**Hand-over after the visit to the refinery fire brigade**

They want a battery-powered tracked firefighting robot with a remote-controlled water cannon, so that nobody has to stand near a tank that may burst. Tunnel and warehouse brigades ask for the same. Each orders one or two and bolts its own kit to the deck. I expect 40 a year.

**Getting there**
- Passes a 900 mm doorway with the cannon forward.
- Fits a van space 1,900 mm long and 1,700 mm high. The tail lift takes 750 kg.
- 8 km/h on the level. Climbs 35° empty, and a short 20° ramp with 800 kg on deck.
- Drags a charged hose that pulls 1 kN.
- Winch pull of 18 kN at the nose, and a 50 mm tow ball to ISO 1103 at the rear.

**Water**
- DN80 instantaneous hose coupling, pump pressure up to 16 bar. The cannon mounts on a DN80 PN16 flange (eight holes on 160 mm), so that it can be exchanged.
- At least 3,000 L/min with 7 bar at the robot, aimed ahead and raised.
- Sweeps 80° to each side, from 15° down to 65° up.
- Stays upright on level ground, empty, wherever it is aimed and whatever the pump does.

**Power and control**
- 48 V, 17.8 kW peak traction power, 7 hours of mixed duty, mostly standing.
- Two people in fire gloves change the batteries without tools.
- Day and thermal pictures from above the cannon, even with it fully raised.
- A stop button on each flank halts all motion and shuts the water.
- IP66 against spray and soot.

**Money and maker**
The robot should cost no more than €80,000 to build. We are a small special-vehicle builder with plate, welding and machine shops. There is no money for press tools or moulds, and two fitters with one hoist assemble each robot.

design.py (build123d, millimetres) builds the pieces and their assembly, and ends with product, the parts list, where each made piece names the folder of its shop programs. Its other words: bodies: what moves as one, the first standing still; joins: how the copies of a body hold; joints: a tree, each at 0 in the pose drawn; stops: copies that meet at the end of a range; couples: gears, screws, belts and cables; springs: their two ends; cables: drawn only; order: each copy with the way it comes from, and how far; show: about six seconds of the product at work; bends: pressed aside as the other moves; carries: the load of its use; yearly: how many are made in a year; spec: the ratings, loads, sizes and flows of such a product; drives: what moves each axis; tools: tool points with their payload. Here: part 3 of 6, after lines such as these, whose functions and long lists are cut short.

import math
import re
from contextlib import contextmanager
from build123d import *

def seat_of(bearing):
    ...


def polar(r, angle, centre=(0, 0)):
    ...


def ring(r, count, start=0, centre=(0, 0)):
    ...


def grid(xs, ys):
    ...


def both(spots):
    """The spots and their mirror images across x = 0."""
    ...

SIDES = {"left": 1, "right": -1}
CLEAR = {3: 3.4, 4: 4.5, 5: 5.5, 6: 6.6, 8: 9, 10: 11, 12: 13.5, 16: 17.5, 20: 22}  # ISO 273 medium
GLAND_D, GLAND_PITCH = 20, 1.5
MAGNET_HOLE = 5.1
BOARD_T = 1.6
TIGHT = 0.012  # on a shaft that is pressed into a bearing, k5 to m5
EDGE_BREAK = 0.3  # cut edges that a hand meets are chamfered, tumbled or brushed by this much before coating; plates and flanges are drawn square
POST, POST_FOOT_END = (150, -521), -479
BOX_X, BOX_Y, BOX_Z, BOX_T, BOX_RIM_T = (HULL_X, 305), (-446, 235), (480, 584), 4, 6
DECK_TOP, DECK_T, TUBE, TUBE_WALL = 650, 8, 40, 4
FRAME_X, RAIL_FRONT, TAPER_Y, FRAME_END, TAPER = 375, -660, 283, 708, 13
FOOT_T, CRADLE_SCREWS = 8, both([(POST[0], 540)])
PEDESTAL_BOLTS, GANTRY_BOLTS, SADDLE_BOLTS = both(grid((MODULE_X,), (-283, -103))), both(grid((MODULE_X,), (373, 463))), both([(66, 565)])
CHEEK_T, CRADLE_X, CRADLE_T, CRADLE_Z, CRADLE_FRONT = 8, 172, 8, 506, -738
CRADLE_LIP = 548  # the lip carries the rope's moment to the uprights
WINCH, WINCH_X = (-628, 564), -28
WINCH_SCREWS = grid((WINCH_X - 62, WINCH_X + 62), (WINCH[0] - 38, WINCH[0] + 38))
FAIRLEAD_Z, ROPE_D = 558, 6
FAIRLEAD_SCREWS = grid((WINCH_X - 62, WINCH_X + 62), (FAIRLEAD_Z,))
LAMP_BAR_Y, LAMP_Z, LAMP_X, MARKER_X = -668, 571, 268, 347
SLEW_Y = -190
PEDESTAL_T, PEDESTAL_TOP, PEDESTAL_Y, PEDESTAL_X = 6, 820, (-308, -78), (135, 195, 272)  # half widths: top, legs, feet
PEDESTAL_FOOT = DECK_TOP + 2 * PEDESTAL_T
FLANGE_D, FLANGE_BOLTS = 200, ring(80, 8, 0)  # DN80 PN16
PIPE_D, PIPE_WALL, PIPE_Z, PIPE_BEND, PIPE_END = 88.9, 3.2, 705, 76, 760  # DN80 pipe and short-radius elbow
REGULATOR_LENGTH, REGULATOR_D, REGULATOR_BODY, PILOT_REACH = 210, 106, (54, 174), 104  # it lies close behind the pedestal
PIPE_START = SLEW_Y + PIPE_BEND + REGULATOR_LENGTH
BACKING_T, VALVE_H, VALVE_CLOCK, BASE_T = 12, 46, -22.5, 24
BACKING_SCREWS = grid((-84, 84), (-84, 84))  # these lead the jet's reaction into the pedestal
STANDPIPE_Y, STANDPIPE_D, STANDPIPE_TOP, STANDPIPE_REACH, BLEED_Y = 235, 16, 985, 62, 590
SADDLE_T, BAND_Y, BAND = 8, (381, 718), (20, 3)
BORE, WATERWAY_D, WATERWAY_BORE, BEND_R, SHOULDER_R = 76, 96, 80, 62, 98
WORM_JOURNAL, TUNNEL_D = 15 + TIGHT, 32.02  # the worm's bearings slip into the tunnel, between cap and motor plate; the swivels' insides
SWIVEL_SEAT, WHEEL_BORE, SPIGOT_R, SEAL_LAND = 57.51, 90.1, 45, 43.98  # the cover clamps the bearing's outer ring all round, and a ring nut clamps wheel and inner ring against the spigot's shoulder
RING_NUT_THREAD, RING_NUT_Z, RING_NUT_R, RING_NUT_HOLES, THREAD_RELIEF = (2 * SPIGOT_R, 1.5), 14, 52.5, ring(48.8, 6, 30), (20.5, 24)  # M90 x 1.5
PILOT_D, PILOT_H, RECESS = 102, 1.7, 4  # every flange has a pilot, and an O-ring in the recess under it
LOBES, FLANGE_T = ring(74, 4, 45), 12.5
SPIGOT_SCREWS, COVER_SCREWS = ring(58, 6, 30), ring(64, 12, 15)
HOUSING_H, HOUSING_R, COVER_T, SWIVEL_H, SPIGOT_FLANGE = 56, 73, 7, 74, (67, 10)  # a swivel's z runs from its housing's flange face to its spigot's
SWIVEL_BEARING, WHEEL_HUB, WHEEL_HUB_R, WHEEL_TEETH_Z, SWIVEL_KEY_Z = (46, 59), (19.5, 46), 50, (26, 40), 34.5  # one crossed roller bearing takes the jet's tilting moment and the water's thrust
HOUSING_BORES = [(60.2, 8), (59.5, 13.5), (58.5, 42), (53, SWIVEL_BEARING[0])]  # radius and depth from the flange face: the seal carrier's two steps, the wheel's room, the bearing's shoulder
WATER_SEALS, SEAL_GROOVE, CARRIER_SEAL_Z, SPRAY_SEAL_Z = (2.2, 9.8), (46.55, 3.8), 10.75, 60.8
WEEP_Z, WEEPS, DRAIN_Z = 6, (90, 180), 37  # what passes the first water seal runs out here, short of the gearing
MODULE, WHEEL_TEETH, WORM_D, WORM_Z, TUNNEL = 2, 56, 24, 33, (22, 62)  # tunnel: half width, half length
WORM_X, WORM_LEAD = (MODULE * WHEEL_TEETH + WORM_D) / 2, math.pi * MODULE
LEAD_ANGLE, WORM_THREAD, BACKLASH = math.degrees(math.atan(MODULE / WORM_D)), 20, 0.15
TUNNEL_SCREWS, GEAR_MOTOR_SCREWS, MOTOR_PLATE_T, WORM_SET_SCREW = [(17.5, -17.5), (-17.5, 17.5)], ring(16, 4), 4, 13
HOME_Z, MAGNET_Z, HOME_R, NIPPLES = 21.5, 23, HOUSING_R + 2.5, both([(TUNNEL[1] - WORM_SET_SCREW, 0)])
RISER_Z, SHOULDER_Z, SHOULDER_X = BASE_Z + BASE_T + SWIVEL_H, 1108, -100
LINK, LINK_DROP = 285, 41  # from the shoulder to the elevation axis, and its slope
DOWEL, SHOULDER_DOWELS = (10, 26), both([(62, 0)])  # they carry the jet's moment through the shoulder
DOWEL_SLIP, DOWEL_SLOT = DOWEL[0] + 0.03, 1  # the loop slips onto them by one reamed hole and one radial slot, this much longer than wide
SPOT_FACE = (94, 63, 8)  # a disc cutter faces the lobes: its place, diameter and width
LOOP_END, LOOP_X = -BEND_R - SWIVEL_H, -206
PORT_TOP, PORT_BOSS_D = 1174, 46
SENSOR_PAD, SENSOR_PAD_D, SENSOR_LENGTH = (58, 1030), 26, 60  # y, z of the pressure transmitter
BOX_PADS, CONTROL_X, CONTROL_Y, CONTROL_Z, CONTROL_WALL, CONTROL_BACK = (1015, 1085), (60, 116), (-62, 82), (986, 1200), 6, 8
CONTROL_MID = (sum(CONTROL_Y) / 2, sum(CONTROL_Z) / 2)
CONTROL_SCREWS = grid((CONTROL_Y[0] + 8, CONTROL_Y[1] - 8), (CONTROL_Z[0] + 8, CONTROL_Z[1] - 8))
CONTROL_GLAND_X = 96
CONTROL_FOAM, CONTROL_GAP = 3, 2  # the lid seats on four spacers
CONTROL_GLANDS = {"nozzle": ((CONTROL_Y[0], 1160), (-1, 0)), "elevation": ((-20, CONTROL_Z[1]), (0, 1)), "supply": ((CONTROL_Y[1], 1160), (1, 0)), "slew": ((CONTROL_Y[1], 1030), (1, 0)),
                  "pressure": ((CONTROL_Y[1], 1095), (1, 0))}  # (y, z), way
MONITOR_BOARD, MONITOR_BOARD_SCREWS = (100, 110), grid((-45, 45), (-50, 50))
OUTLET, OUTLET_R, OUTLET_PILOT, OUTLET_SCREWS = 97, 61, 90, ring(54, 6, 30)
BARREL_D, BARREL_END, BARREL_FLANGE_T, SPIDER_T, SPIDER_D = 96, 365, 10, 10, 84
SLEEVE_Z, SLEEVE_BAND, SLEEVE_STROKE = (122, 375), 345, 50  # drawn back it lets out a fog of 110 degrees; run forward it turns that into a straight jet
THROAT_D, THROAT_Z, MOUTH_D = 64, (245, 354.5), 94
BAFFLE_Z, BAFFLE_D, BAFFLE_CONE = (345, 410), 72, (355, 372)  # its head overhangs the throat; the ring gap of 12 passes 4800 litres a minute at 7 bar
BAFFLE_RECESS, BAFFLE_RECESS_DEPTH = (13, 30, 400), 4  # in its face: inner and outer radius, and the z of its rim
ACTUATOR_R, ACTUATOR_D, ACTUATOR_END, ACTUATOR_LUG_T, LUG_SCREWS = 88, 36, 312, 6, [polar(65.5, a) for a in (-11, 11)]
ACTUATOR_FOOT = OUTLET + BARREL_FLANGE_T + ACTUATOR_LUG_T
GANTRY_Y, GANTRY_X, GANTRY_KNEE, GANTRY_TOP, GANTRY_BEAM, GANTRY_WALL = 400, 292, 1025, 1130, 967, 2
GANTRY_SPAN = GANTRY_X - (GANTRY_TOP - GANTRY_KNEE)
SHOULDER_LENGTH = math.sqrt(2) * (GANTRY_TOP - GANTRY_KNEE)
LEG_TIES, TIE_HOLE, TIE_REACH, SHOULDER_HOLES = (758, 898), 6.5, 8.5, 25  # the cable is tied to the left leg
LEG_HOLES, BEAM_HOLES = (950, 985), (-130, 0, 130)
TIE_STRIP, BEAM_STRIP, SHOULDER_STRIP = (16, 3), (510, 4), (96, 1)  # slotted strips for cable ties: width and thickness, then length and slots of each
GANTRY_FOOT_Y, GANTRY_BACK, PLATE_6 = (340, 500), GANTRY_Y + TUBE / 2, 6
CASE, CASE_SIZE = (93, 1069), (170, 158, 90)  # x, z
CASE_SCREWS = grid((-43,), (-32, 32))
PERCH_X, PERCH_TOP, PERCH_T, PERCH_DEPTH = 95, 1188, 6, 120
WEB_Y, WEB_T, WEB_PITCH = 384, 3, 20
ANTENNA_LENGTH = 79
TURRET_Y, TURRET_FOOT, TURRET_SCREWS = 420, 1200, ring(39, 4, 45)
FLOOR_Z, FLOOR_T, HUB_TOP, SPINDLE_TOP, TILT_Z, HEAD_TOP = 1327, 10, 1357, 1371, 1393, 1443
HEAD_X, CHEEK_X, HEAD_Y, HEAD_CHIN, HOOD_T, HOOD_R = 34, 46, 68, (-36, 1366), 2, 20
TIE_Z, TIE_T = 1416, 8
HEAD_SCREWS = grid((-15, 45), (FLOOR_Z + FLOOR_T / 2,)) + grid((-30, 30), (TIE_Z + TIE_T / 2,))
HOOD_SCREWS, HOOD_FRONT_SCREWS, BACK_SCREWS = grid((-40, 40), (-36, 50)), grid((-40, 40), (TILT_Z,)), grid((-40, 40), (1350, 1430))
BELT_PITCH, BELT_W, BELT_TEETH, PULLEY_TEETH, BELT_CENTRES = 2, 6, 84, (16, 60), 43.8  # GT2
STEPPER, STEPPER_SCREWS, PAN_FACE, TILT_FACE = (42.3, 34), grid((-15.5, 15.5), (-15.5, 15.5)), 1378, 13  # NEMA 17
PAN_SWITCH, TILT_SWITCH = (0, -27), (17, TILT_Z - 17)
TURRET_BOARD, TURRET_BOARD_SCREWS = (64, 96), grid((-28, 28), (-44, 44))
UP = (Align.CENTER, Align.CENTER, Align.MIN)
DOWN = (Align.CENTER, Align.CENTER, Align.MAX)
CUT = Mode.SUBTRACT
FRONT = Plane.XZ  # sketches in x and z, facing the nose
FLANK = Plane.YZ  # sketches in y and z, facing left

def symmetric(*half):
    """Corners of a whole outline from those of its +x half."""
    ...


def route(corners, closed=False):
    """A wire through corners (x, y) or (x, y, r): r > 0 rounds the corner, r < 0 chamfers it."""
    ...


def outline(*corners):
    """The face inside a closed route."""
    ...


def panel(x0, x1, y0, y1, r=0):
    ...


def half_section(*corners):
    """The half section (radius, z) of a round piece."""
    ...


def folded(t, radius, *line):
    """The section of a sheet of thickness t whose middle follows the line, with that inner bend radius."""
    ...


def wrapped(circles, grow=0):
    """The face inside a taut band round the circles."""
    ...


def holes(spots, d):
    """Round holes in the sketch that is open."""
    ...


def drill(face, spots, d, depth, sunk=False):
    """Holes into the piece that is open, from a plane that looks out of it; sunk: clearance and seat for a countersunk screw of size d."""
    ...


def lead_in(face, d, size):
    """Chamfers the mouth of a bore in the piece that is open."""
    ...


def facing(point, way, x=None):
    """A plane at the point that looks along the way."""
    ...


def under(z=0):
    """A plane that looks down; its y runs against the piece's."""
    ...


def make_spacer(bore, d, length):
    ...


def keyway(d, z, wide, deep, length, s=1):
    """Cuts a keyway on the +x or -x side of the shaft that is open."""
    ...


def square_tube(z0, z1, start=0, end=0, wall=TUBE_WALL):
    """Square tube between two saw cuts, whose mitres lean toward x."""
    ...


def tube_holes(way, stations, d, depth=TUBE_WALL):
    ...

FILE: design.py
def make_winch_cradle():
    t, rear = CRADLE_T, POST[1] - TUBE / 2
    with BuildPart() as cradle:
        with BuildSketch(FLANK):
            add(folded(t, 15, (rear - t / 2, 558), (rear - t / 2, CRADLE_Z - t / 2), (CRADLE_FRONT + t / 2, CRADLE_Z - t / 2), (CRADLE_FRONT + t / 2, 596)))
        extrude(amount=CRADLE_X - CHEEK_T / 2, both=True)
        with BuildSketch(FRONT.offset(-CRADLE_FRONT - 30)):
            add(panel(-200, WINCH_X - 78, CRADLE_LIP, 620, 6))
            add(panel(WINCH_X + 78, 200, CRADLE_LIP, 620, 6))
            add(panel(WINCH_X - 40, WINCH_X + 40, FAIRLEAD_Z - 16, FAIRLEAD_Z + 22, 8))
        extrude(amount=40, mode=CUT)
        drill(FRONT.offset(-CRADLE_FRONT), FAIRLEAD_SCREWS, 8, t)
        drill(Plane.XY.offset(CRADLE_Z), WINCH_SCREWS, CLEAR[8], t)
        drill(FRONT.offset(t - rear), CRADLE_SCREWS, CLEAR[10], t)
    return cradle.part


def make_lamp_bar():
    with BuildPart() as bar:
        with BuildSketch(FRONT):
            add(outline((LAMP_X - 30, -18, 8), (FRAME_X, -18), (FRAME_X, 18), (LAMP_X - 30, 18, 8)))
            holes([(LAMP_X, 0), (MARKER_X, 0)], CLEAR[10])
        extrude(amount=CRADLE_T / 2, both=True)
    return bar.part


def make_winch():
    """Its z is the drum's axis, its y is up."""
    low = CRADLE_Z - WINCH[1]
    with BuildPart() as winch:
        revolve(half_section((0, 74), (43, 74), (43, 176, 6), (30, 176), (30, 188, 4), (0, 188)), Axis.Z)  # motor and brake
        revolve(half_section((0, -74), (46, -74), (46, -118, 10), (14, -118), (14, -132, 3), (0, -132)), Axis.Z)  # gearing and free-spool knob
        with BuildSketch(Plane.XY.offset(52), Plane.XY.offset(-74)):
            add(outline((-50, low), (50, low), (50, 50, 30), (-50, 50, 30)))
        extrude(amount=22)
        with Locations((-38, 38, 0), (38, 38, 0)):
            Cylinder(4, 110)  # tie rods
        Cylinder(10, 110)
        drill(facing((0, low, 0), (0, -1, 0)), grid((-38, 38), (-62, 62)), 8, 16)
    return winch.part


def make_winch_drum():
    with BuildPart() as drum:
        revolve(half_section((10.1, -51.7), (46, -51.7), (46, -48), (22, -48), (22, 48), (46, 48), (46, 51.7), (10.1, 51.7)), Axis.Z)
    return drum.part


def make_winch_rope():
    """The four layers on the drum, and the end that runs through the fairlead to the hook."""
    turns = [(43 if k % 2 else 40.5, (k - 15) * ROPE_D / 2) for k in range(31)]
    mouth, high = CRADLE_FRONT - WINCH[0], FAIRLEAD_Z - WINCH[1]
    end = route([(0, -35), (mouth + 8, high, 60), (mouth - 28, high)])
    with BuildPart() as rope:
        revolve(half_section((22.1, -47.9), (40.5, -47.9), *turns, (40.5, 47.9), (22.1, 47.9)), Axis.Z)
        sweep(Plane(end @ 0, z_dir=end % 0) * Face(Wire.make_circle(ROPE_D / 2)), end)
    return rope.part


def make_fairlead():
    with BuildPart() as fairlead:
        with BuildSketch():
            RectangleRounded(146, 64, 6)
            Rectangle(96, 50, mode=CUT)
            holes(both([(62, 0)]), CLEAR[8])
        extrude(amount=4)
        with Locations((0, 30, 0), (0, -30, 0)):
            Box(112, 4, 40, align=UP)
        with Locations((43, 0, 28), (-43, 0, 28)):
            Cylinder(9, 58, rotation=(90, 0, 0))
        with BuildSketch(FRONT.offset(-32)), Locations(*both([(43, 28)])):
            RegularPolygon(6.5, 6, major_radius=False)
        extrude(amount=-5)  # the upright rollers' bolts
        with Locations((0, 14, 10), (0, -14, 10)):
            Cylinder(9, 104, rotation=(0, 90, 0))
    return fairlead.part


def make_winch_hook():
    with BuildPart() as hook:
        with BuildLine(FLANK) as path:
            FilletPolyline((0, 4), (0, 20), (30, 30), (26, 62), (-24, 62), (-22, 34), radius=11)
        with BuildSketch(Plane(path.wire() @ 0, z_dir=path.wire() % 0)):
            Circle(7)
        sweep()
        Cylinder(15, 10, align=UP)  # rope stop
        Cylinder(ROPE_D / 2, 10, align=UP, mode=CUT)
    return hook.part


# Pedestal and feed pipe

def pedestal_leg(s):
    """The plane of a leg's outside, with its origin at the foot and y up the slope."""
    top, low, _ = PEDESTAL_X
    up = Vector(s * (top - low), 0, PEDESTAL_TOP - PEDESTAL_FOOT).normalized()
    return Plane((s * low, sum(PEDESTAL_Y) / 2, PEDESTAL_FOOT - PEDESTAL_T / 2), x_dir=(0, s, 0), z_dir=Vector(0, s, 0).cross(up)).offset(PEDESTAL_T / 2)


def make_pedestal():
    (top, low, foot), t = PEDESTAL_X, PEDESTAL_T
    with BuildPart() as pedestal:
        with BuildSketch(FRONT.offset(-PEDESTAL_Y[0])):
            add(folded(t, 8, *symmetric((foot, PEDESTAL_FOOT - t / 2), (low, PEDESTAL_FOOT - t / 2), (top, PEDESTAL_TOP - t / 2))))
        extrude(amount=PEDESTAL_Y[0] - PEDESTAL_Y[1])
        with BuildSketch(pedestal_leg(1), pedestal_leg(-1)):
            for corners in (((-92, 34), (-20, 34), (-92, 100)), ((92, 34), (20, 34), (92, 100)), ((0, 42), (52, 96), (-52, 96))):
                add(outline(*[(*c, 6) for c in corners]))
            add(panel(-60, 60, 128, 146, 6))
        extrude(amount=-t, mode=CUT)
        with BuildSketch(Plane((0, SLEW_Y, PEDESTAL_TOP))):
            Circle(69.5)
            with PolarLocations(0, len(FLANGE_BOLTS)):
                SlotCenterToCenter(2 * FLANGE_BOLTS[0][0], CLEAR[16])
        extrude(amount=-t, mode=CUT)
        drill(Plane((0, SLEW_Y, PEDESTAL_TOP)), BACKING_SCREWS, CLEAR[10], t)
        drill(Plane.XY.offset(PEDESTAL_FOOT), PEDESTAL_BOLTS, CLEAR[12], t)
    return pedestal.part


def make_pedestal_base():
    y0, y1 = PEDESTAL_Y
    with BuildPart() as base:
        with BuildSketch(Plane.XY.offset(DECK_TOP)):
            add(panel(-PEDESTAL_X[2] - 6, PEDESTAL_X[2] + 6, y0 - 6, y1 + 6, 12))
            for s in SIDES.values():
                for corners in (((14, y0 + 28), (160, y0 + 28), (14, -208)), ((165, y0 + 50), (165, y1 - 50), (40, -193)), ((14, y1 - 28), (160, y1 - 28), (14, -178))):
                    add(outline(*[(s * x, y, 6) for x, y in corners]), mode=CUT)
            holes(PEDESTAL_BOLTS, CLEAR[12])
        extrude(amount=PEDESTAL_T)
    return base.part


def make_pedestal_gusset():
    on_leg = lambda high: tuple(pedestal_leg(1).from_local_coords((0, high)))[::2]
    with BuildPart() as gusset:
        with BuildSketch(FRONT):
            add(outline((PEDESTAL_X[1] + 16, PEDESTAL_FOOT), (PEDESTAL_X[2] - 6, PEDESTAL_FOOT), (PEDESTAL_X[2] - 6, PEDESTAL_FOOT + 10), on_leg(108), on_leg(18)))
        extrude(amount=PEDESTAL_T / 2, both=True)
    return gusset.part


def make_pedestal_handle():
    with BuildPart() as handle:
        with BuildSketch(FRONT):
            add(folded(PEDESTAL_T, 8, (-98, 0), (-98, 50), (98, 50), (98, 0)))
        extrude(amount=14, both=True)
    return handle.part


def make_stub_end():
    r, top = PIPE_D / 2, PEDESTAL_TOP
    with BuildPart() as stub:
        revolve(half_section((r - PIPE_WALL, PIPE_Z + PIPE_BEND), (r, PIPE_Z + PIPE_BEND), (r, top - PEDESTAL_T), (69, top - PEDESTAL_T, -0.5), (69, top, -0.5), (r - PIPE_WALL, top, -0.5)), Axis.Z)
    return stub.part


def make_backing_flange():
    with BuildPart() as flange:
        with BuildSketch():
            RectangleRounded(FLANGE_D, FLANGE_D, 12)
            holes([(0, 0)], PIPE_D + 1.6)
            holes(FLANGE_BOLTS, CLEAR[16])
            holes(BACKING_SCREWS, 10)
        extrude(amount=-BACKING_T)
    return flange.part


def make_weld_elbow():
    with BuildPart() as elbow:
        with BuildSketch():
            Circle(PIPE_D / 2)
            Circle(PIPE_D / 2 - PIPE_WALL, mode=CUT)
        revolve(axis=Axis((0, PIPE_BEND, 0), (1, 0, 0)), revolution_arc=90)
    return elbow.part


def make_pressure_regulator():
    """Its middle is taken out while its ends are welded; piston and cage stay undrawn."""
    (z0, z1), r, body = REGULATOR_BODY, PIPE_D / 2, REGULATOR_D / 2
    with BuildPart() as regulator:
        revolve(half_section((r - PIPE_WALL, 0), (r, 0), (r, z0), (body, z0, -3), (body, z0 + 20), (body - 3, z0 + 20), (body - 3, z1 - 20), (body, z1 - 20), (body, z1, -3), (r, z1),
                             (r, REGULATOR_LENGTH), (r - PIPE_WALL, REGULATOR_LENGTH)), Axis.Z)
        with Locations(facing((r, 0, (z0 + z1) / 2), (1, 0, 0))):
            Box(36, 70, 26, align=UP)  # its two pilots
            Cylinder(15, PILOT_REACH - r, align=UP)  # the solenoid that chooses between them
    return regulator.part


def make_feed_pipe():
    with BuildPart() as pipe:
        with BuildSketch(Plane.XY.offset(PIPE_START)):
            Circle(PIPE_D / 2)
            Circle(PIPE_D / 2 - PIPE_WALL, mode=CUT)
        extrude(amount=PIPE_END - PIPE_START)
        drill(facing((0, PIPE_D / 2, 0), (0, 1, 0), (0, 0, 1)), [(STANDPIPE_Y, 0), (BLEED_Y, 0)], STANDPIPE_D + 0.25, 10)
    return pipe.part


def make_hose_coupling():
    r = PIPE_D / 2
    with BuildPart() as coupling:
        revolve(half_section((r - PIPE_WALL, 0), (r, 0), (r, 16), (52, 22), (52, 34), (49, 34), (49, 40), (54, 44), (54, 62), (52, 62), (52, 66), (54, 66), (54, 104), (52, 104), (52, 118, -2), (46, 118, -1), (46, 60), (r - PIPE_WALL, 60)), Axis.Z)
        with BuildSketch(facing((0, 50, 86), (0, 1, 0))):
            Circle(14)
        extrude(amount=22)
        with BuildSketch(Plane.XY.offset(72)):
            add(outline(*symmetric((28, 68, 4), (28, 80, 6), (14, 90, 8))))
        extrude(amount=28)  # pull lug
    return coupling.part


def make_pipe_saddle():
    with BuildPart() as saddle:
        with BuildSketch(FRONT):
            add(outline(*symmetric((52, DECK_TOP + PEDESTAL_T), (52, PIPE_Z - 12, 4))))
            holes([(0, PIPE_Z)], PIPE_D + 0.2)
        extrude(amount=SADDLE_T / 2, both=True)
    return saddle.part


def make_saddle_foot():
    with BuildPart() as foot:
        with BuildSketch(Plane.XY.offset(DECK_TOP)), Locations((0, SADDLE_BOLTS[0][1])):
            RectangleRounded(176, 56, 10)
            holes([(x, 0) for x, _ in SADDLE_BOLTS], CLEAR[12])
        extrude(amount=PEDESTAL_T)
    return foot.part

def make_standpipe():
    with BuildPart() as pipe:
        with BuildLine(FRONT) as path:
            FilletPolyline((0, PIPE_Z + 40), (0, STANDPIPE_TOP), (STANDPIPE_REACH, STANDPIPE_TOP), radius=2 * STANDPIPE_D)
        with BuildSketch(Plane.XY.offset(PIPE_Z + 40)):
            Circle(STANDPIPE_D / 2)
            Circle(STANDPIPE_D / 2 - 2, mode=CUT)
        sweep()
    return pipe.part


def make_sprinkler():
    with BuildPart() as sprinkler:
        with BuildSketch(FLANK.offset(-18)):
            RegularPolygon(12, 6, major_radius=False)
        extrude(amount=30)
        with Locations((12, 0, 0)):
            Sphere(14)
            Cylinder(9, 46, align=UP)
            Cone(5, 8, 60, align=UP)
        with Locations((12, 0, -22)):
            Cylinder(11, 22)  # its solenoid
        drill(facing((-18, 0, 0), (-1, 0, 0)), [(0, 0)], STANDPIPE_D, 18)
        drill(facing((-18, 0, 0), (-1, 0, 0)), [(0, 0)], 10, 33)
        drill(Plane((12, 0, 60)), [(0, 0)], 6, 60)
    return sprinkler.part


def make_bleed_valve():
    with BuildPart() as valve:
        revolve(half_section((5, 40), (8, 40), (8, 56), (14, 58), (14, 104), (11, 108), (9, 132, 4), (0, 132), (0, 70), (5, 70)), Axis.Z)
        with BuildSketch(Plane.XY.offset(96)):
            RegularPolygon(16, 6, major_radius=False)
        extrude(amount=8)  # the bonnet's hexagon
        with BuildSketch(FLANK.offset(0)), Locations((0, 84)):
            Circle(9)
        extrude(amount=38)
        add(waterway([(30, 84), (62, 84, 20), (62, -25)], 16))  # discharge tube
        add(waterway([(16, 84), (62, 84, 20), (62, -25)], 12), mode=CUT)
    return valve.part


def make_pipe_band():
    return make_spacer(PIPE_D - 0.4, PIPE_D + 2 * BAND[1], BAND[0])


def make_water_valve():
    """Lug-type butterfly valve; its stem and actuator point to +y."""
    with BuildPart() as valve:
        Cylinder(68, VALVE_H, align=UP)
        with BuildSketch(Plane.XY.offset(6)):
            with PolarLocations(80, 8, -VALVE_CLOCK):
                SlotOverall(40, 32)
        extrude(amount=VALVE_H - 12)
        with Locations((0, 0, VALVE_H / 2)):
            Cylinder(16, 146, rotation=(-90, 0, 0), align=UP)
            Cylinder(7.1, 300, rotation=(-90, 0, 0), mode=CUT)
        Cylinder(40, VALVE_H, align=UP, mode=CUT)
        drill(Plane.XY.offset(VALVE_H), ring(80, 8, -VALVE_CLOCK), CLEAR[16], VALVE_H)
        with Locations((0, -66, VALVE_H / 2)):
            Cylinder(12, 12, rotation=(-90, 0, 0))  # cap of the lower journal
    return valve.part


def make_valve_actuator():
    with BuildPart() as actuator:
        with BuildSketch(FRONT.offset(-146)), Locations((0, VALVE_H / 2 + 2)):
            RectangleRounded(90, 106, 10)
        extrude(amount=-66)
        with BuildSketch(FRONT.offset(-212)), Locations((0, VALVE_H / 2 + 2)):
            RectangleRounded(96, 110, 12)
        extrude(amount=-14)
    return actuator.part


def make_valve_disc():
    with BuildPart() as disc:
        with Locations((0, 0, VALVE_H / 2)):
            Cylinder(39.8, 4, rotation=(0, 90, 0))
        with Locations((0, -58, VALVE_H / 2)):
            Cylinder(7, 203.9, rotation=(-90, 0, 0), align=UP)
    return disc.part


# Swivel, the same for slew and elevation

def make_monitor_base():
    with BuildPart() as base:
        revolve(half_section((BORE / 2, 0, -2), (FLANGE_D / 2, 0, -1), (FLANGE_D / 2, BASE_T, -1), (PILOT_D / 2, BASE_T, -0.5), (PILOT_D / 2, BASE_T - RECESS), (BORE / 2, BASE_T - RECESS)), Axis.Z)
        drill(Plane.XY.offset(BASE_T), FLANGE_BOLTS, CLEAR[16], BASE_T)
        drill(Plane.XY.offset(BASE_T), SPIGOT_SCREWS, 6, 18)
    return base.part


def make_spigot():
    (r, t), (relief, wheel), (seat, shoulder), pilot = SPIGOT_FLANGE, THREAD_RELIEF, SWIVEL_BEARING, PILOT_D / 2 - 0.05
    with BuildPart() as spigot:
        revolve(half_section((BORE / 2, -1.5, -0.5), (SEAL_LAND, -1.5, -1), (SEAL_LAND, RING_NUT_Z - 0.5), (SPIGOT_R, RING_NUT_Z + 0.5), (SPIGOT_R, relief), (SPIGOT_R - 1.2, relief), (SPIGOT_R - 1.2, wheel), (SPIGOT_R, wheel),
                             (SPIGOT_R, seat - 1), (45 + TIGHT / 2, seat), (45 + TIGHT / 2, shoulder), (48, shoulder, -0.5), (48, SWIVEL_H - t), (r, SWIVEL_H - t, -0.5), (r, SWIVEL_H, -0.5),
                             (pilot, SWIVEL_H), (pilot, SWIVEL_H + PILOT_H, -0.4), (BORE / 2, SWIVEL_H + PILOT_H)), Axis.Z)
        drill(under(SWIVEL_H - t), SPIGOT_SCREWS, 6, t, sunk=True)
        keyway(2 * SPIGOT_R, SWIVEL_KEY_Z, 6, SPIGOT_R - 41.5, 18)
    return spigot.part


def ring_nut_section(bore_r):
    return half_section((bore_r, RING_NUT_Z), (RING_NUT_R, RING_NUT_Z, -0.3), (RING_NUT_R, WHEEL_HUB[0], -0.3), (bore_r, WHEEL_HUB[0]))


def make_ring_nut():
    """A pin socket draws it up to 25 kN; the jet's moment and the water's thrust pull with 15."""
    r, top = RING_NUT_THREAD[0] / 2, WHEEL_HUB[0]
    with BuildPart() as nut:
        revolve(ring_nut_section(r), Axis.Z)
        drill(Plane.XY.offset(top), RING_NUT_HOLES, 4, top - RING_NUT_Z)
    return nut.part


def make_swivel_cover():
    """It stands a tenth off the housing, so that its twelve screws clamp the bearing's outer ring."""
    face, top, ring_top = HOUSING_H + 0.1, HOUSING_H + COVER_T, SWIVEL_BEARING[1]
    with BuildPart() as cover:
        revolve(half_section((SWIVEL_SEAT + 0.04, face, -0.5), (HOUSING_R, face), (HOUSING_R, top, -1), (48.3, top), (48.3, SPRAY_SEAL_Z + 1.2), (49.65, SPRAY_SEAL_Z + 1.2), (49.65, SPRAY_SEAL_Z - 1.2), (53, SPRAY_SEAL_Z - 1.2),
                             (53, ring_top), (SWIVEL_SEAT + 0.04, ring_top)), Axis.Z)
        drill(Plane.XY.offset(top), COVER_SCREWS, 5, COVER_T, sunk=True)
    return cover.part


def radial(r, angle, z):
    """A plane on a round face about z that looks outward; its x runs along z."""
    return facing((*polar(r, angle), z), (*polar(1, angle), 0), (0, 0, 1))


def make_seal_carrier():
    """Two water seals, with a drained gap between them, run on the stainless spigot. It draws out when the flange is parted."""
    (wide, step_z), (narrow, top), (groove, long), bore, pilot = *HOUSING_BORES[:2], SEAL_GROOVE, SEAL_LAND + 0.12, PILOT_D / 2 - 0.05
    wide, narrow = wide - 0.05, narrow - 0.05
    grooves = [corner for z in WATER_SEALS[::-1] for corner in ((bore, z + long / 2), (groove, z + long / 2), (groove, z - long / 2), (bore, z - long / 2))]
    with BuildPart() as carrier:
        revolve(half_section((bore, -PILOT_H, -0.3), (pilot, -PILOT_H, -0.4), (pilot, 0), (wide, 0), (wide, WEEP_Z - 1.5), (wide - 2, WEEP_Z - 1.5), (wide - 2, WEEP_Z + 1), (wide, WEEP_Z + 1), (wide, step_z), (narrow, step_z),
                             (narrow, CARRIER_SEAL_Z - 1.35), (narrow - 1.55, CARRIER_SEAL_Z - 1.35), (narrow - 1.55, CARRIER_SEAL_Z + 1.35), (narrow, CARRIER_SEAL_Z + 1.35), (narrow, top, -0.5), (bore, top, -0.5), *grooves), Axis.Z)
        for angle in WEEPS:
            drill(radial(wide, angle, WEEP_Z - 0.25), [(0, 0)], 2, wide - bore + 0.5)
    return carrier.part


def lobed(r):
    return wrapped([c for k, lobe in enumerate(LOBES) for c in ((0, 0, r), (*lobe, 11))])


def tunnel_end(e):
    return facing((WORM_X, e * TUNNEL[1], WORM_Z), (0, e, 0), (1, 0, 0) if e < 0 else (0, 0, 1))


def make_swivel_housing():
    half, long = TUNNEL
    with BuildPart() as housing:
        with BuildSketch():
            add(lobed(HOUSING_R) & panel(-100, 0, -100, 100))
            add(outline((0, -HOUSING_R), (20, -HOUSING_R, 40), (44, -long, 8), (WORM_X + half, -long), (WORM_X + half, long), (44, long, 8), (20, HOUSING_R, 40), (0, HOUSING_R)))
        extrude(amount=HOUSING_H)
        for r, deep in HOUSING_BORES:
            drill(under(), [(0, 0)], 2 * r, deep)
        drill(Plane.XY.offset(HOUSING_H), [(0, 0)], 2 * SWIVEL_SEAT, HOUSING_H - SWIVEL_BEARING[0])
        drill(tunnel_end(1), [(0, 0)], TUNNEL_D, 2 * long)
        lead_in(Plane.XY.offset(HOUSING_H), 2 * SWIVEL_SEAT, 0.5)
        lead_in(under(HOUSING_BORES[0][1]), 2 * HOUSING_BORES[1][0], 0.3)
        for e in (1, -1):
            lead_in(tunnel_end(e), TUNNEL_D, 0.5)
            drill(tunnel_end(e), TUNNEL_SCREWS, 4, 13)
        for angle in WEEPS:
            drill(radial(HOUSING_R, angle, WEEP_Z), [(0, 0)], 3, 14)
        drill(radial(HOUSING_R, 90, DRAIN_Z), [(0, 0)], 8, 15.5)
        drill(under(), LOBES, 8, 19)
        drill(Plane.XY.offset(HOUSING_H), COVER_SCREWS, 5, 12)  # two of them run out into the worm's tunnel
        drill(facing((-HOUSING_R, 0, HOME_Z), (-1, 0, 0)), [(0, 0)], 8, 15.5)
        drill(facing((WORM_X + half, 0, WORM_Z), (1, 0, 0)), NIPPLES, 6, 8)  # a key reaches the worm's set screw through these
    return housing.part


def wheel_blank():
    (z0, z1), (low, high), tip = WHEEL_TEETH_Z, WHEEL_HUB, MODULE * WHEEL_TEETH / 2 + MODULE
    return half_section((WHEEL_BORE / 2, low, -0.5), (RING_NUT_R, low), (RING_NUT_R, z0), (tip, z0), (tip, z1), (WHEEL_HUB_R, z1), (WHEEL_HUB_R, high), (WHEEL_BORE / 2, high, -0.5))


def make_worm_wheel():  # hobbed straight through at the worm's lead angle, without a throat
    z0, z1 = WHEEL_TEETH_Z
    pitch, pressure = MODULE * WHEEL_TEETH / 2, math.radians(20)
    base, inv = pitch * math.cos(pressure), lambda a: math.tan(a) - a
    gap = lambda r: math.degrees((math.pi * MODULE / 2 + BACKLASH) / (2 * pitch) - inv(pressure) + inv(math.acos(base / r)))  # half angle of a tooth space
    twist = math.degrees((z1 - z0) * math.tan(math.radians(LEAD_ANGLE)) / pitch)
    radii, edges = (pitch - 1.25 * MODULE, pitch, pitch + MODULE), []
    for k in range(WHEEL_TEETH):
        a, b = 360 * k / WHEEL_TEETH - twist / 2, 360 * (k + 1) / WHEEL_TEETH - twist / 2
        rise, fall = [polar(r, a + gap(r)) for r in radii], [polar(r, b - gap(r)) for r in radii[::-1]]
        edges += [Edge.make_three_point_arc(*rise), Edge.make_line(rise[2], fall[0]), Edge.make_three_point_arc(*fall), Edge.make_line(fall[2], polar(radii[0], b + gap(radii[0])))]
    with BuildPart() as wheel:
        with Locations((0, 0, z0)):
            add(Solid.extrude_linear_with_rotation(Face(Wire(edges)), (0, 0, 0), (0, 0, z1 - z0), twist))
        revolve(wheel_blank() & Plane.XZ * panel(0, RING_NUT_R, 0, HOUSING_H), Axis.Z)
        Cylinder(WHEEL_BORE / 2, HOUSING_H, align=UP, mode=CUT)
        with BuildSketch():
            add(panel(0, 47.8, -3, 3))
        extrude(amount=HOUSING_H, mode=CUT)
        drill(facing((-RING_NUT_R, 0, MAGNET_Z), (-1, 0, 0)), [(0, 0)], MAGNET_HOLE, 8.5)
    return wheel.part


def worm_blank(stock=0):
    long, root, tip = TUNNEL[1], WORM_D / 2 - 1.25 * MODULE, WORM_D / 2 + MODULE
    journal = WORM_JOURNAL / 2 + stock
    side = [(journal, long - 0.5, -0.5), (journal, long - 9), (root - 0.5, long - 9), (root - 0.5, WORM_THREAD + 4), (tip, WORM_THREAD - 1)]
    return half_section((0, 0.5 - long), *[(r, -z, *c) for r, z, *c in side], *side[::-1], (0, long - 0.5))


def make_worm():
    """Single start, right hand, module 2, 40 degrees between the flanks."""
    root, tip, slope = WORM_D / 2 - 1.25 * MODULE, WORM_D / 2 + MODULE + 0.5, math.tan(math.radians(20))
    half = lambda r: WORM_LEAD / 4 + (r - WORM_D / 2) * slope
    with BuildPart() as turn:
        sweep(Plane.XZ * outline((root, -half(root)), (tip, -half(tip)), (tip, half(tip)), (root, half(root))), Edge.make_helix(WORM_LEAD, WORM_LEAD, WORM_D / 2), is_frenet=True)
    with BuildPart() as worm:
        revolve(worm_blank(), Axis.Z)
        for k in range(-4, 4):
            add(Pos(0, 0, k * WORM_LEAD) * turn.part, mode=CUT)
        drill(Plane.XY.offset(TUNNEL[1] - 0.5), [(0, 0)], 8, 21)
        drill(facing((9, 0, TUNNEL[1] - WORM_SET_SCREW), (1, 0, 0)), [(0, 0)], 4, 7)
    return worm.part


def make_motor_plate():
    with BuildPart() as plate:
        with BuildSketch():
            RectangleRounded(2 * TUNNEL[0], 2 * TUNNEL[0], 4)
            holes([(0, 0)], 25.2)
            holes(TUNNEL_SCREWS, CLEAR[4])
        extrude(amount=MOTOR_PLATE_T)
        drill(under(), GEAR_MOTOR_SCREWS, 4, MOTOR_PLATE_T, sunk=True)
    return plate.part


def make_worm_cap():
    with BuildPart() as cap:
        with BuildSketch():
            RectangleRounded(2 * TUNNEL[0], 2 * TUNNEL[0], 4)
            holes(TUNNEL_SCREWS, CLEAR[4])
        extrude(amount=MOTOR_PLATE_T)
        revolve(half_section((0, MOTOR_PLATE_T), (18, MOTOR_PLATE_T), (18, 16, -1), (0, 16)), Axis.Z)
        drill(under(), [(0, 0)], 25, 2)
    return cap.part


def make_gear_motor():
    with BuildPart() as motor:
        revolve(half_section((4.1, 2.5), (12.5, 2.5, -0.3), (12.5, 0), (21, 0, -0.5), (21, -49), (20, -49), (20, -51), (21, -51), (21, -117), (19, -117), (19, -131, 3), (0, -131), (0, -20), (6.1, -20), (6.1, -9.8), (4.1, -9.8)), Axis.Z)
        drill(Plane.XY, GEAR_MOTOR_SCREWS, 4, 8)
    return motor.part


def make_gear_motor_shaft():
    with BuildPart() as shaft:
        revolve(half_section((0, 22), (3.99, 22, -0.4), (3.99, -10), (6, -10), (6, -19.8), (0, -19.8)), Axis.Z)
        with BuildSketch(Plane.XY.offset(6)):
            add(panel(3, 5, -4, 4))
        extrude(amount=16, mode=CUT)
    return shaft.part


def make_home_switch():
    with BuildPart() as switch:
        revolve(half_section((0, -22), (4, -22, -0.5), (4, 10, 1), (0, 10)), Axis.Z)
    return switch.part


def make_grease_nipple():
    with BuildPart() as nipple:
        revolve(half_section((0, -5), (3, -5, -0.5), (3, 0), (2.2, 3), (2.2, 6), (3.25, 8, 1), (1.5, 11), (0, 11)), Axis.Z)
        with BuildSketch():
            RegularPolygon(3.5, 6, major_radius=False)
        extrude(amount=3)
    return nipple.part


def make_drain_plug():
    with BuildPart() as plug:
        revolve(half_section((0, -10), (4, -10, -0.6), (4, 0), (7, 0), (7, 5), (13, 7, 1), (13, 15, 2), (0, 15)), Axis.Z)
        with Locations((0, 0, 17)):
            Torus(4, 1.2, rotation=(90, 0, 0))  # eye for the lanyard
    return plug.part


def make_drain_tag():
    with BuildPart() as tag:
        with BuildSketch():
            add(outline(*symmetric((6, 6, 2), (12, -6, 3), (12, -38, 2))))
            holes([(0, 0)], 4)
        extrude(amount=0.5, both=True)
    return tag.part


def make_pressure_transmitter():
    with BuildPart() as sensor:
        revolve(half_section((2, -12), (6, -12, -0.6), (6, 0), (11, 0), (11, SENSOR_LENGTH - 14, -1), (7, SENSOR_LENGTH - 14), (7, SENSOR_LENGTH, -1), (0, SENSOR_LENGTH), (0, 0), (2, 0)), Axis.Z)
        with BuildSketch(Plane.XY.offset(2)):
            RegularPolygon(12, 6, major_radius=False)
        extrude(amount=8)
    return sensor.part


# Waterways, sand-cast. Each is parted in the plane of its bends.

def waterway(corners, d):
    """A round section swept along straight runs and bends in the xz plane."""
    path = Plane.XZ * route(corners)
    with BuildPart(mode=Mode.PRIVATE) as way:
        sweep(Plane(path @ 0, z_dir=path % 0) * Face(Wire.make_circle(d / 2)), path)
    return way.part


def cast_flange(face, r, lobes=False):
    """Adds a flange behind the plane to the casting that is open; its back is a cone, so that it draws from the sand."""
    with BuildPart(mode=Mode.PRIVATE) as flange:
        rim = r + 12 * lobes
        revolve(half_section((0, 0), (rim + lobes, 0), (rim + lobes, -FLANGE_T - 1.6), (WATERWAY_D / 2 + 3, -FLANGE_T - 5, 4), (WATERWAY_D / 2 - 5, -FLANGE_T - 11), (0, -FLANGE_T - 11)), Axis.Z)
        if lobes:
            extrude(lobed(r), -40, mode=Mode.INTERSECT)
    add(face.location * flange.part)


def spot_faces(face):
    with Locations(face.offset(-FLANGE_T)), PolarLocations(SPOT_FACE[0], 4, 45):
        Cylinder(SPOT_FACE[1] / 2, SPOT_FACE[2], align=DOWN, mode=CUT)


RISER_FACES = (under(RISER_Z), facing((SHOULDER_X, 0, SHOULDER_Z), (-1, 0, 0)))
LOOP_FACES = (facing((SHOULDER_X, 0, 0), (1, 0, 0), (0, *polar(1, 90 - LINK_DROP))), facing((LOOP_END, 0, LINK), (1, 0, 0)))
ELBOW_FACES = (facing((-BEND_R, 0, 0), (-1, 0, 0)), Plane.XY.offset(OUTLET))
SENSOR_FACE = facing((0, *SENSOR_PAD), (0, 1, 0))
RISER_WAY = [(0, RISER_Z), (0, SHOULDER_Z, BEND_R), (SHOULDER_X, SHOULDER_Z)]
LOOP_WAY = [(SHOULDER_X + PILOT_H, 0), (LOOP_X, 0, SHOULDER_R), (LOOP_X, LINK, BEND_R), (LOOP_END, LINK)]
ELBOW_WAY = [(-BEND_R, 0), (0, 0, BEND_R), (0, OUTLET)]


def riser_casting():
    with BuildPart(mode=Mode.PRIVATE) as casting:
        add(waterway(RISER_WAY, WATERWAY_D))
        for face in RISER_FACES:
            cast_flange(face, HOUSING_R, lobes=True)
        revolve(half_section((0, 1070), (PORT_BOSS_D / 2 + 14, 1070), (PORT_BOSS_D / 2 + 14, 1135, 20), (PORT_BOSS_D / 2, 1152, 8), (PORT_BOSS_D / 2, PORT_TOP), (0, PORT_TOP)), Axis.Z)  # gauge port
        with BuildSketch(FLANK.offset(CONTROL_X[0])), Locations(*grid((0,), BOX_PADS)):
            Circle(12)
        extrude(amount=-40, taper=-8)  # pads for the control box
        with BuildSketch(SENSOR_FACE):
            Circle(SENSOR_PAD_D / 2)
        extrude(amount=-20, taper=-8)
        add(waterway([(-78, SHOULDER_Z + 42), (-78, 1221, 10), (-42, 1221, 10), (-42, SHOULDER_Z + 42)], 14))  # handle
    return casting.part


def make_riser():
    with BuildPart() as riser:
        add(riser_casting())
        add(waterway(RISER_WAY, WATERWAY_BORE), mode=CUT)
        for face in RISER_FACES:
            drill(face, [(0, 0)], PILOT_D, RECESS)
            drill(face, LOBES, CLEAR[8], FLANGE_T + 4)
            spot_faces(face)
        drill(RISER_FACES[1], SHOULDER_DOWELS, DOWEL[0], FLANGE_T + 6)
        drill(Plane.XY.offset(PORT_TOP), [(0, 0)], 20, 20)
        drill(Plane.XY.offset(PORT_TOP), [(0, 0)], 12, 62)
        drill(FLANK.offset(CONTROL_X[0]), grid((0,), BOX_PADS), 8, 13)
        drill(SENSOR_FACE, [(0, 0)], 12, 20)
    return riser.part


def loop_casting():
    with BuildPart(mode=Mode.PRIVATE) as casting:
        add(waterway(LOOP_WAY, WATERWAY_D))
        for face in LOOP_FACES:
            cast_flange(face, HOUSING_R, lobes=True)
    return casting.part


def make_loop():
    """Its z runs from the shoulder to the elevation axis."""
    with BuildPart() as loop:
        add(loop_casting())
        with Locations(LOOP_FACES[0]):
            Cylinder(PILOT_D / 2 - 0.05, PILOT_H, align=UP)
        add(waterway(LOOP_WAY, WATERWAY_BORE), mode=CUT)
        drill(LOOP_FACES[1], [(0, 0)], PILOT_D, RECESS)
        drill(LOOP_FACES[0], SHOULDER_DOWELS[:1], DOWEL_SLIP, FLANGE_T + 6)
        with BuildSketch(LOOP_FACES[0]), Locations(SHOULDER_DOWELS[1]):
            SlotCenterToCenter(DOWEL_SLOT, DOWEL_SLIP)
        extrude(amount=-FLANGE_T - 6, mode=CUT)
        for face in LOOP_FACES:
            drill(face, LOBES, CLEAR[8], FLANGE_T + 4)
            spot_faces(face)
    return loop.part


def elbow_casting():
    with BuildPart(mode=Mode.PRIVATE) as casting:
        add(waterway(ELBOW_WAY, WATERWAY_D))
        for face, r in zip(ELBOW_FACES, (SPIGOT_FLANGE[0], OUTLET_R)):
            cast_flange(face, r)
    return casting.part


def make_outlet_elbow():
    inlet, outlet = ELBOW_FACES
    with BuildPart() as elbow:
        add(elbow_casting())
        add(waterway(ELBOW_WAY, WATERWAY_BORE), mode=CUT)
        drill(inlet, [(0, 0)], PILOT_D, RECESS)
        drill(inlet, SPIGOT_SCREWS, 6, 13)
        drill(outlet, [(0, 0)], OUTLET_PILOT, RECESS)
        drill(outlet, OUTLET_SCREWS, 6, 13)
    return elbow.part


def make_port_cap():
    with BuildPart() as cap:
        revolve(half_section((0, -14), (10, -14, -1), (10, 0), (22, 0), (22, 19, 2), (0, 19)), Axis.Z)
        with BuildSketch(Plane.XY.offset(7)), PolarLocations(20, 4, 45):
            Circle(7)
        extrude(amount=12)
    return cap.part


def control_outline(inset=0):
    return panel(CONTROL_Y[0] + inset, CONTROL_Y[1] - inset, CONTROL_Z[0] + inset, CONTROL_Z[1] - inset, 8)


def control_opening():
    (y0, y1), (z0, z1), t, boss = CONTROL_Y, CONTROL_Z, CONTROL_WALL, 26
    return outline(*[(*c, 12) for c in ((y0 + boss, z0 + t), (y1 - boss, z0 + t), (y1 - t, z0 + boss), (y1 - t, z1 - boss), (y1 - boss, z1 - t), (y0 + boss, z1 - t), (y0 + t, z1 - boss), (y0 + t, z0 + boss))])


def control_gland(name):
    (y, z), way = CONTROL_GLANDS[name]
    return facing((CONTROL_GLAND_X, y, z), (0, *way))


def make_control_box():
    x0, x1 = CONTROL_X
    with BuildPart() as box:
        extrude(FLANK.offset(x0) * control_outline(), x1 - x0)
        extrude(FLANK.offset(x1) * control_opening(), x0 + CONTROL_BACK - x1, mode=CUT)
        drill(FLANK.offset(x1), CONTROL_SCREWS, 4, 14)
        drill(FLANK.offset(x0 + CONTROL_BACK), grid((0,), BOX_PADS), CLEAR[8], CONTROL_BACK)
        drill(FLANK.offset(x0 + CONTROL_BACK), [(CONTROL_MID[0] + u, CONTROL_MID[1] + v) for u, v in MONITOR_BOARD_SCREWS], 3, 6.5)
        for name in CONTROL_GLANDS:
            drill(control_gland(name), [(0, 0)], GLAND_D, CONTROL_WALL + 2)
    return box.part


def make_control_gasket():  # closed-cell EPDM foam
    with BuildPart() as gasket:
        with BuildSketch(FLANK):
            add(control_outline())
            add(control_opening(), mode=CUT)
            holes(CONTROL_SCREWS, 7)
        extrude(amount=CONTROL_FOAM)
    return gasket.part


def make_control_lid():
    with BuildPart() as lid:
        with BuildSketch(FLANK):
            add(control_outline())
            holes(CONTROL_SCREWS, CLEAR[4])
        extrude(amount=BOX_T)
    return lid.part


def bare_board(size, screws):
    with BuildPart(mode=Mode.PRIVATE) as board:
        with BuildSketch():
            Rectangle(*size)
            holes(screws, 3.2)
        extrude(amount=BOARD_T)
    return board.part


def make_monitor_board():
    return bare_board(MONITOR_BOARD, MONITOR_BOARD_SCREWS)


# Nozzle

def make_barrel():
    r, back, seat, groove = BARREL_D / 2 - 0.1, OUTLET + BARREL_FLANGE_T, OUTLET - PILOT_H + SPIDER_T, BARREL_END - 30
    with BuildPart() as barrel:
        revolve(half_section((SPIDER_D / 2, OUTLET - PILOT_H, -0.3), (OUTLET_PILOT / 2 - 0.05, OUTLET - PILOT_H, -0.3), (OUTLET_PILOT / 2 - 0.05, OUTLET), (OUTLET_R, OUTLET, -0.5), (OUTLET_R, back, -0.5), (r, back),
                             (r, groove), (45.6, groove), (45.6, groove + 4), (r, groove + 4), (r, BARREL_END, -0.4), (MOUTH_D / 2, BARREL_END),
                             (THROAT_D / 2, THROAT_Z[1]), (THROAT_D / 2, THROAT_Z[0]), (BORE / 2, THROAT_Z[0] - 10), (BORE / 2, seat), (SPIDER_D / 2, seat)), Axis.Z)
        drill(Plane.XY.offset(back), OUTLET_SCREWS, CLEAR[6], BARREL_FLANGE_T)
    return barrel.part


def make_spider():
    with BuildPart() as spider:
        with BuildSketch() as web:
            Circle(SPIDER_D / 2 + 0.04)  # pressed into the barrel
            Circle(BORE / 2 - 2, mode=CUT)
            Circle(12)
            with PolarLocations(23, 3):
                Rectangle(28, 6)
            fillet(web.edges().filter_by(GeomType.LINE).vertices(), 4.5)
            holes([(0, 0)], CLEAR[12])
        extrude(amount=SPIDER_T)
    return spider.part


def make_baffle_stem():
    z0, z1 = OUTLET - PILOT_H + SPIDER_T, BAFFLE_Z[1] - 20
    with BuildPart() as stem:
        revolve(half_section((0, z0), (9.98, z0, -0.5), (9.98, z1, -1), (0, z1)), Axis.Z)
        for end in (under(z0), Plane.XY.offset(z1)):
            drill(end, [(0, 0)], 12, 28)
    return stem.part


def baffle_blank():
    (z0, z1), r, (inner, _, rim) = BAFFLE_Z, BAFFLE_D / 2, BAFFLE_RECESS
    return half_section((10, z0), (12, z0), (12, BAFFLE_CONE[0]), (r, BAFFLE_CONE[1]), (r, rim, -1), (inner, rim), (inner, z1, -1), (CLEAR[12] / 2, z1), (CLEAR[12] / 2, z1 - 20), (10, z1 - 20))


def make_baffle():
    inner, outer, rim = BAFFLE_RECESS
    with BuildPart() as baffle:
        revolve(baffle_blank(), Axis.Z)
        with BuildSketch(Plane.XY.offset(rim)):
            Circle(outer)
            Circle(inner, mode=CUT)
        extrude(amount=-BAFFLE_RECESS_DEPTH, mode=CUT)
    return baffle.part


def make_sleeve():
    (z0, z1), r = SLEEVE_Z, BARREL_D / 2
    with BuildPart() as sleeve:
        revolve(half_section((r, z0, -1), (55, z0, -2), (60, SLEEVE_BAND - 10), (60, SLEEVE_BAND), (71, SLEEVE_BAND, -1), (71, z1, 3), (63, z1, -EDGE_BREAK), (63, z1 - 8), (r, BARREL_END - 2)), Axis.Z)
        drill(under(SLEEVE_BAND), LUG_SCREWS, 5, 16)
    return sleeve.part


def actuator_plate(screws, d, inner):
    with BuildPart(mode=Mode.PRIVATE) as plate:
        with BuildSketch():
            add(wrapped([(*screws[0], 8), (ACTUATOR_R, 0, 16), (*screws[1], 8)]))
            holes([(0, 0)], 2 * inner)
            holes(screws, CLEAR[d])
            holes([(ACTUATOR_R, 0)], CLEAR[8])
        extrude(amount=ACTUATOR_LUG_T)
    return plate.part


def make_actuator_foot():
    return actuator_plate([OUTLET_SCREWS[-1], OUTLET_SCREWS[0]], 6, BARREL_D / 2 + 0.2)


def make_actuator_lug():
    return actuator_plate(LUG_SCREWS, 5, 60.2)


def make_actuator():
    end, r = ACTUATOR_END, ACTUATOR_D / 2
    with BuildPart() as case:
        revolve(half_section((0, ACTUATOR_FOOT), (10, ACTUATOR_FOOT), (10, 190), (r, 196), (r, 262), (r + 2, 262), (r + 2, 276), (r, 276), (r, end, -3), (7.1, end), (7.1, end - 10), (10.1, end - 10),
                             (10.1, end - 20 - SLEEVE_STROKE), (0, end - 20 - SLEEVE_STROKE)), Axis.Z)
        drill(under(ACTUATOR_FOOT), [(0, 0)], 8, 16)
    return case.part


def make_actuator_rod():
    low, tip = ACTUATOR_END - 20 - SLEEVE_STROKE, SLEEVE_BAND - ACTUATOR_LUG_T
    with BuildPart() as rod:
        revolve(half_section((0, low), (10, low), (10, low + 10), (7, low + 10), (7, tip, -0.5), (0, tip)), Axis.Z)
        drill(Plane.XY.offset(tip), [(0, 0)], 8, 16)
    return rod.part


# Gantry

def make_cable_tie():
    r = TIE_HOLE / 2 - 0.05
    with BuildPart() as tie:
        revolve(half_section((0, -5.5), (r - 0.8, -5.5), (r + 0.45, -GANTRY_WALL), (r, -GANTRY_WALL), (r, 0), (7, 0), (6, 2.6), (0, 2.6)), Axis.Z)
        with BuildSketch(FLANK), Locations((0, TIE_REACH)):
            Circle(6.5)
            Circle(5.1, mode=CUT)
        extrude(amount=2.4, both=True)
    return tie.part


def make_gantry_leg():
    with BuildPart() as leg:
        add(square_tube(DECK_TOP + FOOT_T, GANTRY_KNEE, 0, 22.5, GANTRY_WALL))
        tube_holes((-1, 0, 0), LEG_TIES, TIE_HOLE, GANTRY_WALL)
        tube_holes((0, 1, 0), LEG_HOLES, CLEAR[8], TUBE)
    return leg.part


def gantry_tube(z0, z1, mitre, stations):
    with BuildPart(mode=Mode.PRIVATE) as tube:
        add(square_tube(z0, z1, -mitre, mitre, GANTRY_WALL))
        tube_holes((0, 1, 0), stations, CLEAR[8], TUBE)
    return tube.part


def make_gantry_shoulder():
    return gantry_tube(0, SHOULDER_LENGTH, 22.5, (SHOULDER_LENGTH / 2 - SHOULDER_HOLES, SHOULDER_LENGTH / 2 + SHOULDER_HOLES))


def make_gantry_head():
    return gantry_tube(-GANTRY_SPAN, GANTRY_SPAN, 22.5, BEAM_HOLES)


def make_gantry_beam():
    return gantry_tube(TUBE / 2 - GANTRY_X, GANTRY_X - TUBE / 2, 0, BEAM_HOLES)


def tie_strip(long, slots):
    """It hangs from a tube's inner face, in that tube's coordinates."""
    (wide, t), pitch = TIE_STRIP, (long - 10) / slots
    with BuildPart(mode=Mode.PRIVATE) as strip:
        with BuildSketch(FRONT.offset(8 - TUBE / 2)):
            add(outline((-TUBE / 2, -long / 2), (-TUBE / 2, long / 2), (-TUBE / 2 - wide, long / 2, 6), (-TUBE / 2 - wide, -long / 2, 6)))
            with Locations((-(TUBE + wide) / 2, 0)), GridLocations(0, pitch, 1, slots):
                SlotOverall(pitch - 10, 4, rotation=90, mode=CUT)
        extrude(amount=t)
    return strip.part


def make_beam_strip():
    return tie_strip(*BEAM_STRIP)


def make_shoulder_strip():
    return tie_strip(*SHOULDER_STRIP)


def make_gantry_foot():
    with BuildPart() as foot:
        with BuildSketch():
            add(panel(215, GANTRY_X + TUBE / 2 + 10, *GANTRY_FOOT_Y, 8))
            holes([(x, y) for x, y in GANTRY_BOLTS if x > 0], CLEAR[12])
        extrude(amount=FOOT_T / 2, both=True)
    return foot.part


def make_gantry_gusset():
    (y0, y1), low = GANTRY_FOOT_Y, DECK_TOP + FOOT_T
    with BuildPart() as gusset:
        with BuildSketch(FLANK):
            add(outline((y0 + 6, low), (y1 - 6, low), (y1 - 6, low + 12), (GANTRY_Y + 14, 810, 6), (GANTRY_Y - 14, 810, 6), (y0 + 6, low + 12)))
        extrude(amount=PLATE_6 / 2, both=True)
    return gusset.part


def make_case_plate():
    with BuildPart() as plate:
        with BuildSketch(FRONT):
            add(panel(-30, 30, GANTRY_BEAM - 12, GANTRY_TOP + 12, 4))
            holes([(0, CASE[1] + z) for _, z in CASE_SCREWS], CLEAR[6])
        extrude(amount=PLATE_6 / 2, both=True)
    return plate.part


def make_perch():
    t, low = PERCH_T, GANTRY_TOP + TUBE / 2
    with BuildPart() as perch:
        with BuildSketch(FRONT):
            add(folded(t, 6, *symmetric((PERCH_X - t / 2, low), (PERCH_X - t / 2, PERCH_TOP - t / 2))))
        extrude(amount=PERCH_DEPTH / 2, both=True)
        drill(Plane.XY.offset(PERCH_TOP), TURRET_SCREWS, 6, t)
        drill(Plane.XY.offset(PERCH_TOP), [(0, 0)], 30, t)
    return perch.part


def make_perch_web():
    half, low, high = PERCH_X - PERCH_T, GANTRY_TOP + TUBE / 2, PERCH_TOP - PERCH_T
    with BuildPart() as web:
        with BuildSketch(FRONT):
            add(outline(*symmetric((half, low), (half, high, -7))))
            for k in range(-3, 4):
                foot, tip = (low + 5, high - 3) if k % 2 else (high - 5, low + 3)
                add(outline((k * WEB_PITCH - 14, foot, 2), (k * WEB_PITCH + 14, foot, 2), (k * WEB_PITCH, tip, 2)), mode=CUT)
        extrude(amount=-WEB_T)
    return web.part


def gantry_case():
    wide, high, deep = CASE_SIZE
    with BuildPart(mode=Mode.PRIVATE) as case:
        with BuildSketch(FRONT), Locations((0, deep / 2)):
            RectangleRounded(wide, deep, 6)
            with Locations(*grid(range(-6, 79, 12), (-deep / 2,)), *grid(range(-72, 79, 12), (deep / 2,))):
                Rectangle(6, 14, mode=CUT)
        extrude(amount=high / 2, both=True)
        drill(under(), CASE_SCREWS, 6, 14)
    return case.part


ANTENNA_SOCKET = facing((0, CASE_SIZE[1] / 2, CASE_SIZE[2] / 2), (0, 1, 0))


def make_radio():
    with BuildPart() as radio:
        add(gantry_case())
        drill(ANTENNA_SOCKET, [(0, 0)], 16, 10)
    return radio.part


def make_antenna():
    with BuildPart() as antenna:
        revolve(half_section((0, -8), (8, -8, -0.6), (8, 0), (13, 0), (13, ANTENNA_LENGTH - 12, 3), (7, ANTENNA_LENGTH - 10), (7, ANTENNA_LENGTH, 3), (0, ANTENNA_LENGTH)), Axis.Z)
    return antenna.part


def make_video_encoder():
    return gantry_case()


# Turret

def make_turret_pedestal():
    foot, collar, shoulder = TURRET_FOOT, FLOOR_Z - 2, FLOOR_Z + 5
    with BuildPart() as pedestal:
        revolve(half_section((8, foot + 60), (20, foot + 48), (20, foot, -0.5), (49, foot, -0.5), (49, foot + 16, 4), (22, foot + 62, 12), (22, collar - 6), (31, collar - 6, -0.5), (31, collar, -0.5),
                             (14, collar), (14, shoulder, -0.5), (12.5 + TIGHT / 2, shoulder), (12.5 + TIGHT / 2, HUB_TOP), (12.49, HUB_TOP + 1), (12.49, SPINDLE_TOP, -0.5), (8, SPINDLE_TOP)), Axis.Z)
        drill(Plane.XY.offset(foot + 60), TURRET_SCREWS, 11, 48)
        drill(Plane.XY.offset(foot + 12), TURRET_SCREWS, CLEAR[6], 12)
        drill(Plane.XY.offset(collar), [PAN_SWITCH], MAGNET_HOLE, 6)
    return pedestal.part

def pan_motor_screws():
    return [(x, BELT_CENTRES + y) for x, y in STEPPER_SCREWS]


def make_turret_floor():
    seal, top, r = FLOOR_Z + 5, FLOOR_Z + FLOOR_T, seat_of("6805") / 2
    with BuildPart() as floor:
        with BuildSketch(Plane.XY.offset(FLOOR_Z)):
            add(panel(-HEAD_X, HEAD_X, HEAD_CHIN[0], HEAD_Y))
        extrude(amount=FLOOR_T)
        revolve(half_section((0, top), (22, top), (22, HUB_TOP), (0, HUB_TOP)), Axis.Z)
        revolve(half_section((0, FLOOR_Z), (r, FLOOR_Z), (r, seal + 7), (17, seal + 7), (17, HUB_TOP - 7), (r, HUB_TOP - 7), (r, HUB_TOP), (0, HUB_TOP)), Axis.Z, mode=CUT)
        drill(Plane.XY.offset(top), [PAN_SWITCH], 8, FLOOR_T)
        drill(Plane.XY.offset(top), pan_motor_screws(), CLEAR[3], FLOOR_T)
        drill(under(FLOOR_Z), [(x, -y) for x, y in pan_motor_screws()], 6.5, 5)
        for s in SIDES.values():
            drill(facing((s * HEAD_X, 0, 0), (s, 0, 0)), [(y, s * z) for y, z in HEAD_SCREWS[:2]], 4, 11)
    return floor.part


def head_line(grow=0):
    """The hood's line from the chin to the back of the top."""
    slope = math.atan2(HEAD_CHIN[1] - FLOOR_Z, HEAD_Y + HEAD_CHIN[0])
    return [(HEAD_CHIN[0] - grow * math.sin(slope), FLOOR_Z - grow * math.cos(slope)), (-HEAD_Y - grow, HEAD_CHIN[1] - grow * math.tan((math.pi / 2 - slope) / 2)), (-HEAD_Y - grow, HEAD_TOP + grow), (HEAD_Y, HEAD_TOP + grow)]


def cheek_blank(s):
    chin, cheek, brow, back = head_line()
    with BuildPart(mode=Mode.PRIVATE) as plate:
        with BuildSketch(FLANK.offset(s * HEAD_X)):
            add(outline(chin, (*cheek, HOOD_R), (*brow, HOOD_R), back, (HEAD_Y, FLOOR_Z)))
            holes([(0, TILT_Z)], 30)
            holes(HEAD_SCREWS, CLEAR[4])
        extrude(amount=s * (CHEEK_X - HEAD_X))
        drill(facing((s * HEAD_X, 0, TILT_Z), (-s, 0, 0)), [(0, 0)], seat_of("6804"), 7)
        drill(Plane.XY.offset(HEAD_TOP), [spot for spot in HOOD_SCREWS if spot[0] * s > 0], 3, 10)
        drill(FRONT.offset(HEAD_Y), [spot for spot in HOOD_FRONT_SCREWS if spot[0] * s > 0], 3, 10)
        drill(facing((0, HEAD_Y, 0), (0, 1, 0)), [(x, -z) for x, z in BACK_SCREWS if x * s > 0], 3, 10)
    return plate.part


def tilt_motor_screws():
    return [(y - BELT_CENTRES, TILT_Z + z) for y, z in STEPPER_SCREWS]


def make_left_cheek():
    with BuildPart() as cheek:
        add(cheek_blank(1))
        drill(FLANK.offset(CHEEK_X), tilt_motor_screws(), CLEAR[3], CHEEK_X - HEAD_X)
        drill(FLANK.offset(CHEEK_X), tilt_motor_screws(), 6.5, 7)
    return cheek.part


def make_right_cheek():
    with BuildPart() as cheek:
        add(cheek_blank(-1))
        drill(FLANK.offset(-HEAD_X), [TILT_SWITCH], 8, CHEEK_X - HEAD_X)
    return cheek.part


def make_tie_plate():
    with BuildPart() as plate:
        with BuildSketch(Plane.XY.offset(TIE_Z)):
            add(panel(-HEAD_X, HEAD_X, -50, 50))
            add(panel(-18, 18, -36, 36, 8), mode=CUT)
            holes(TURRET_BOARD_SCREWS, 3)
        extrude(amount=TIE_T)
        for s in SIDES.values():
            drill(facing((s * HEAD_X, 0, 0), (s, 0, 0)), [(y, s * z) for y, z in HEAD_SCREWS[2:]], 4, 11)
    return plate.part


def make_hood():
    with BuildPart() as hood:
        with BuildSketch(FLANK):
            add(folded(HOOD_T, HOOD_R, *head_line(HOOD_T / 2)))
        extrude(amount=CHEEK_X, both=True)
        drill(Plane.XY.offset(HEAD_TOP + HOOD_T), HOOD_SCREWS, CLEAR[3], HOOD_T)
        drill(FRONT.offset(HEAD_Y + HOOD_T), HOOD_FRONT_SCREWS, CLEAR[3], HOOD_T)
    return hood.part


def make_turret_back():
    with BuildPart() as back:
        with BuildSketch(FRONT.offset(-HEAD_Y)):
            add(panel(-CHEEK_X, CHEEK_X, FLOOR_Z, HEAD_TOP + HOOD_T, 2))
            holes(BACK_SCREWS, CLEAR[3])
        extrude(amount=-HOOD_T)
    return back.part
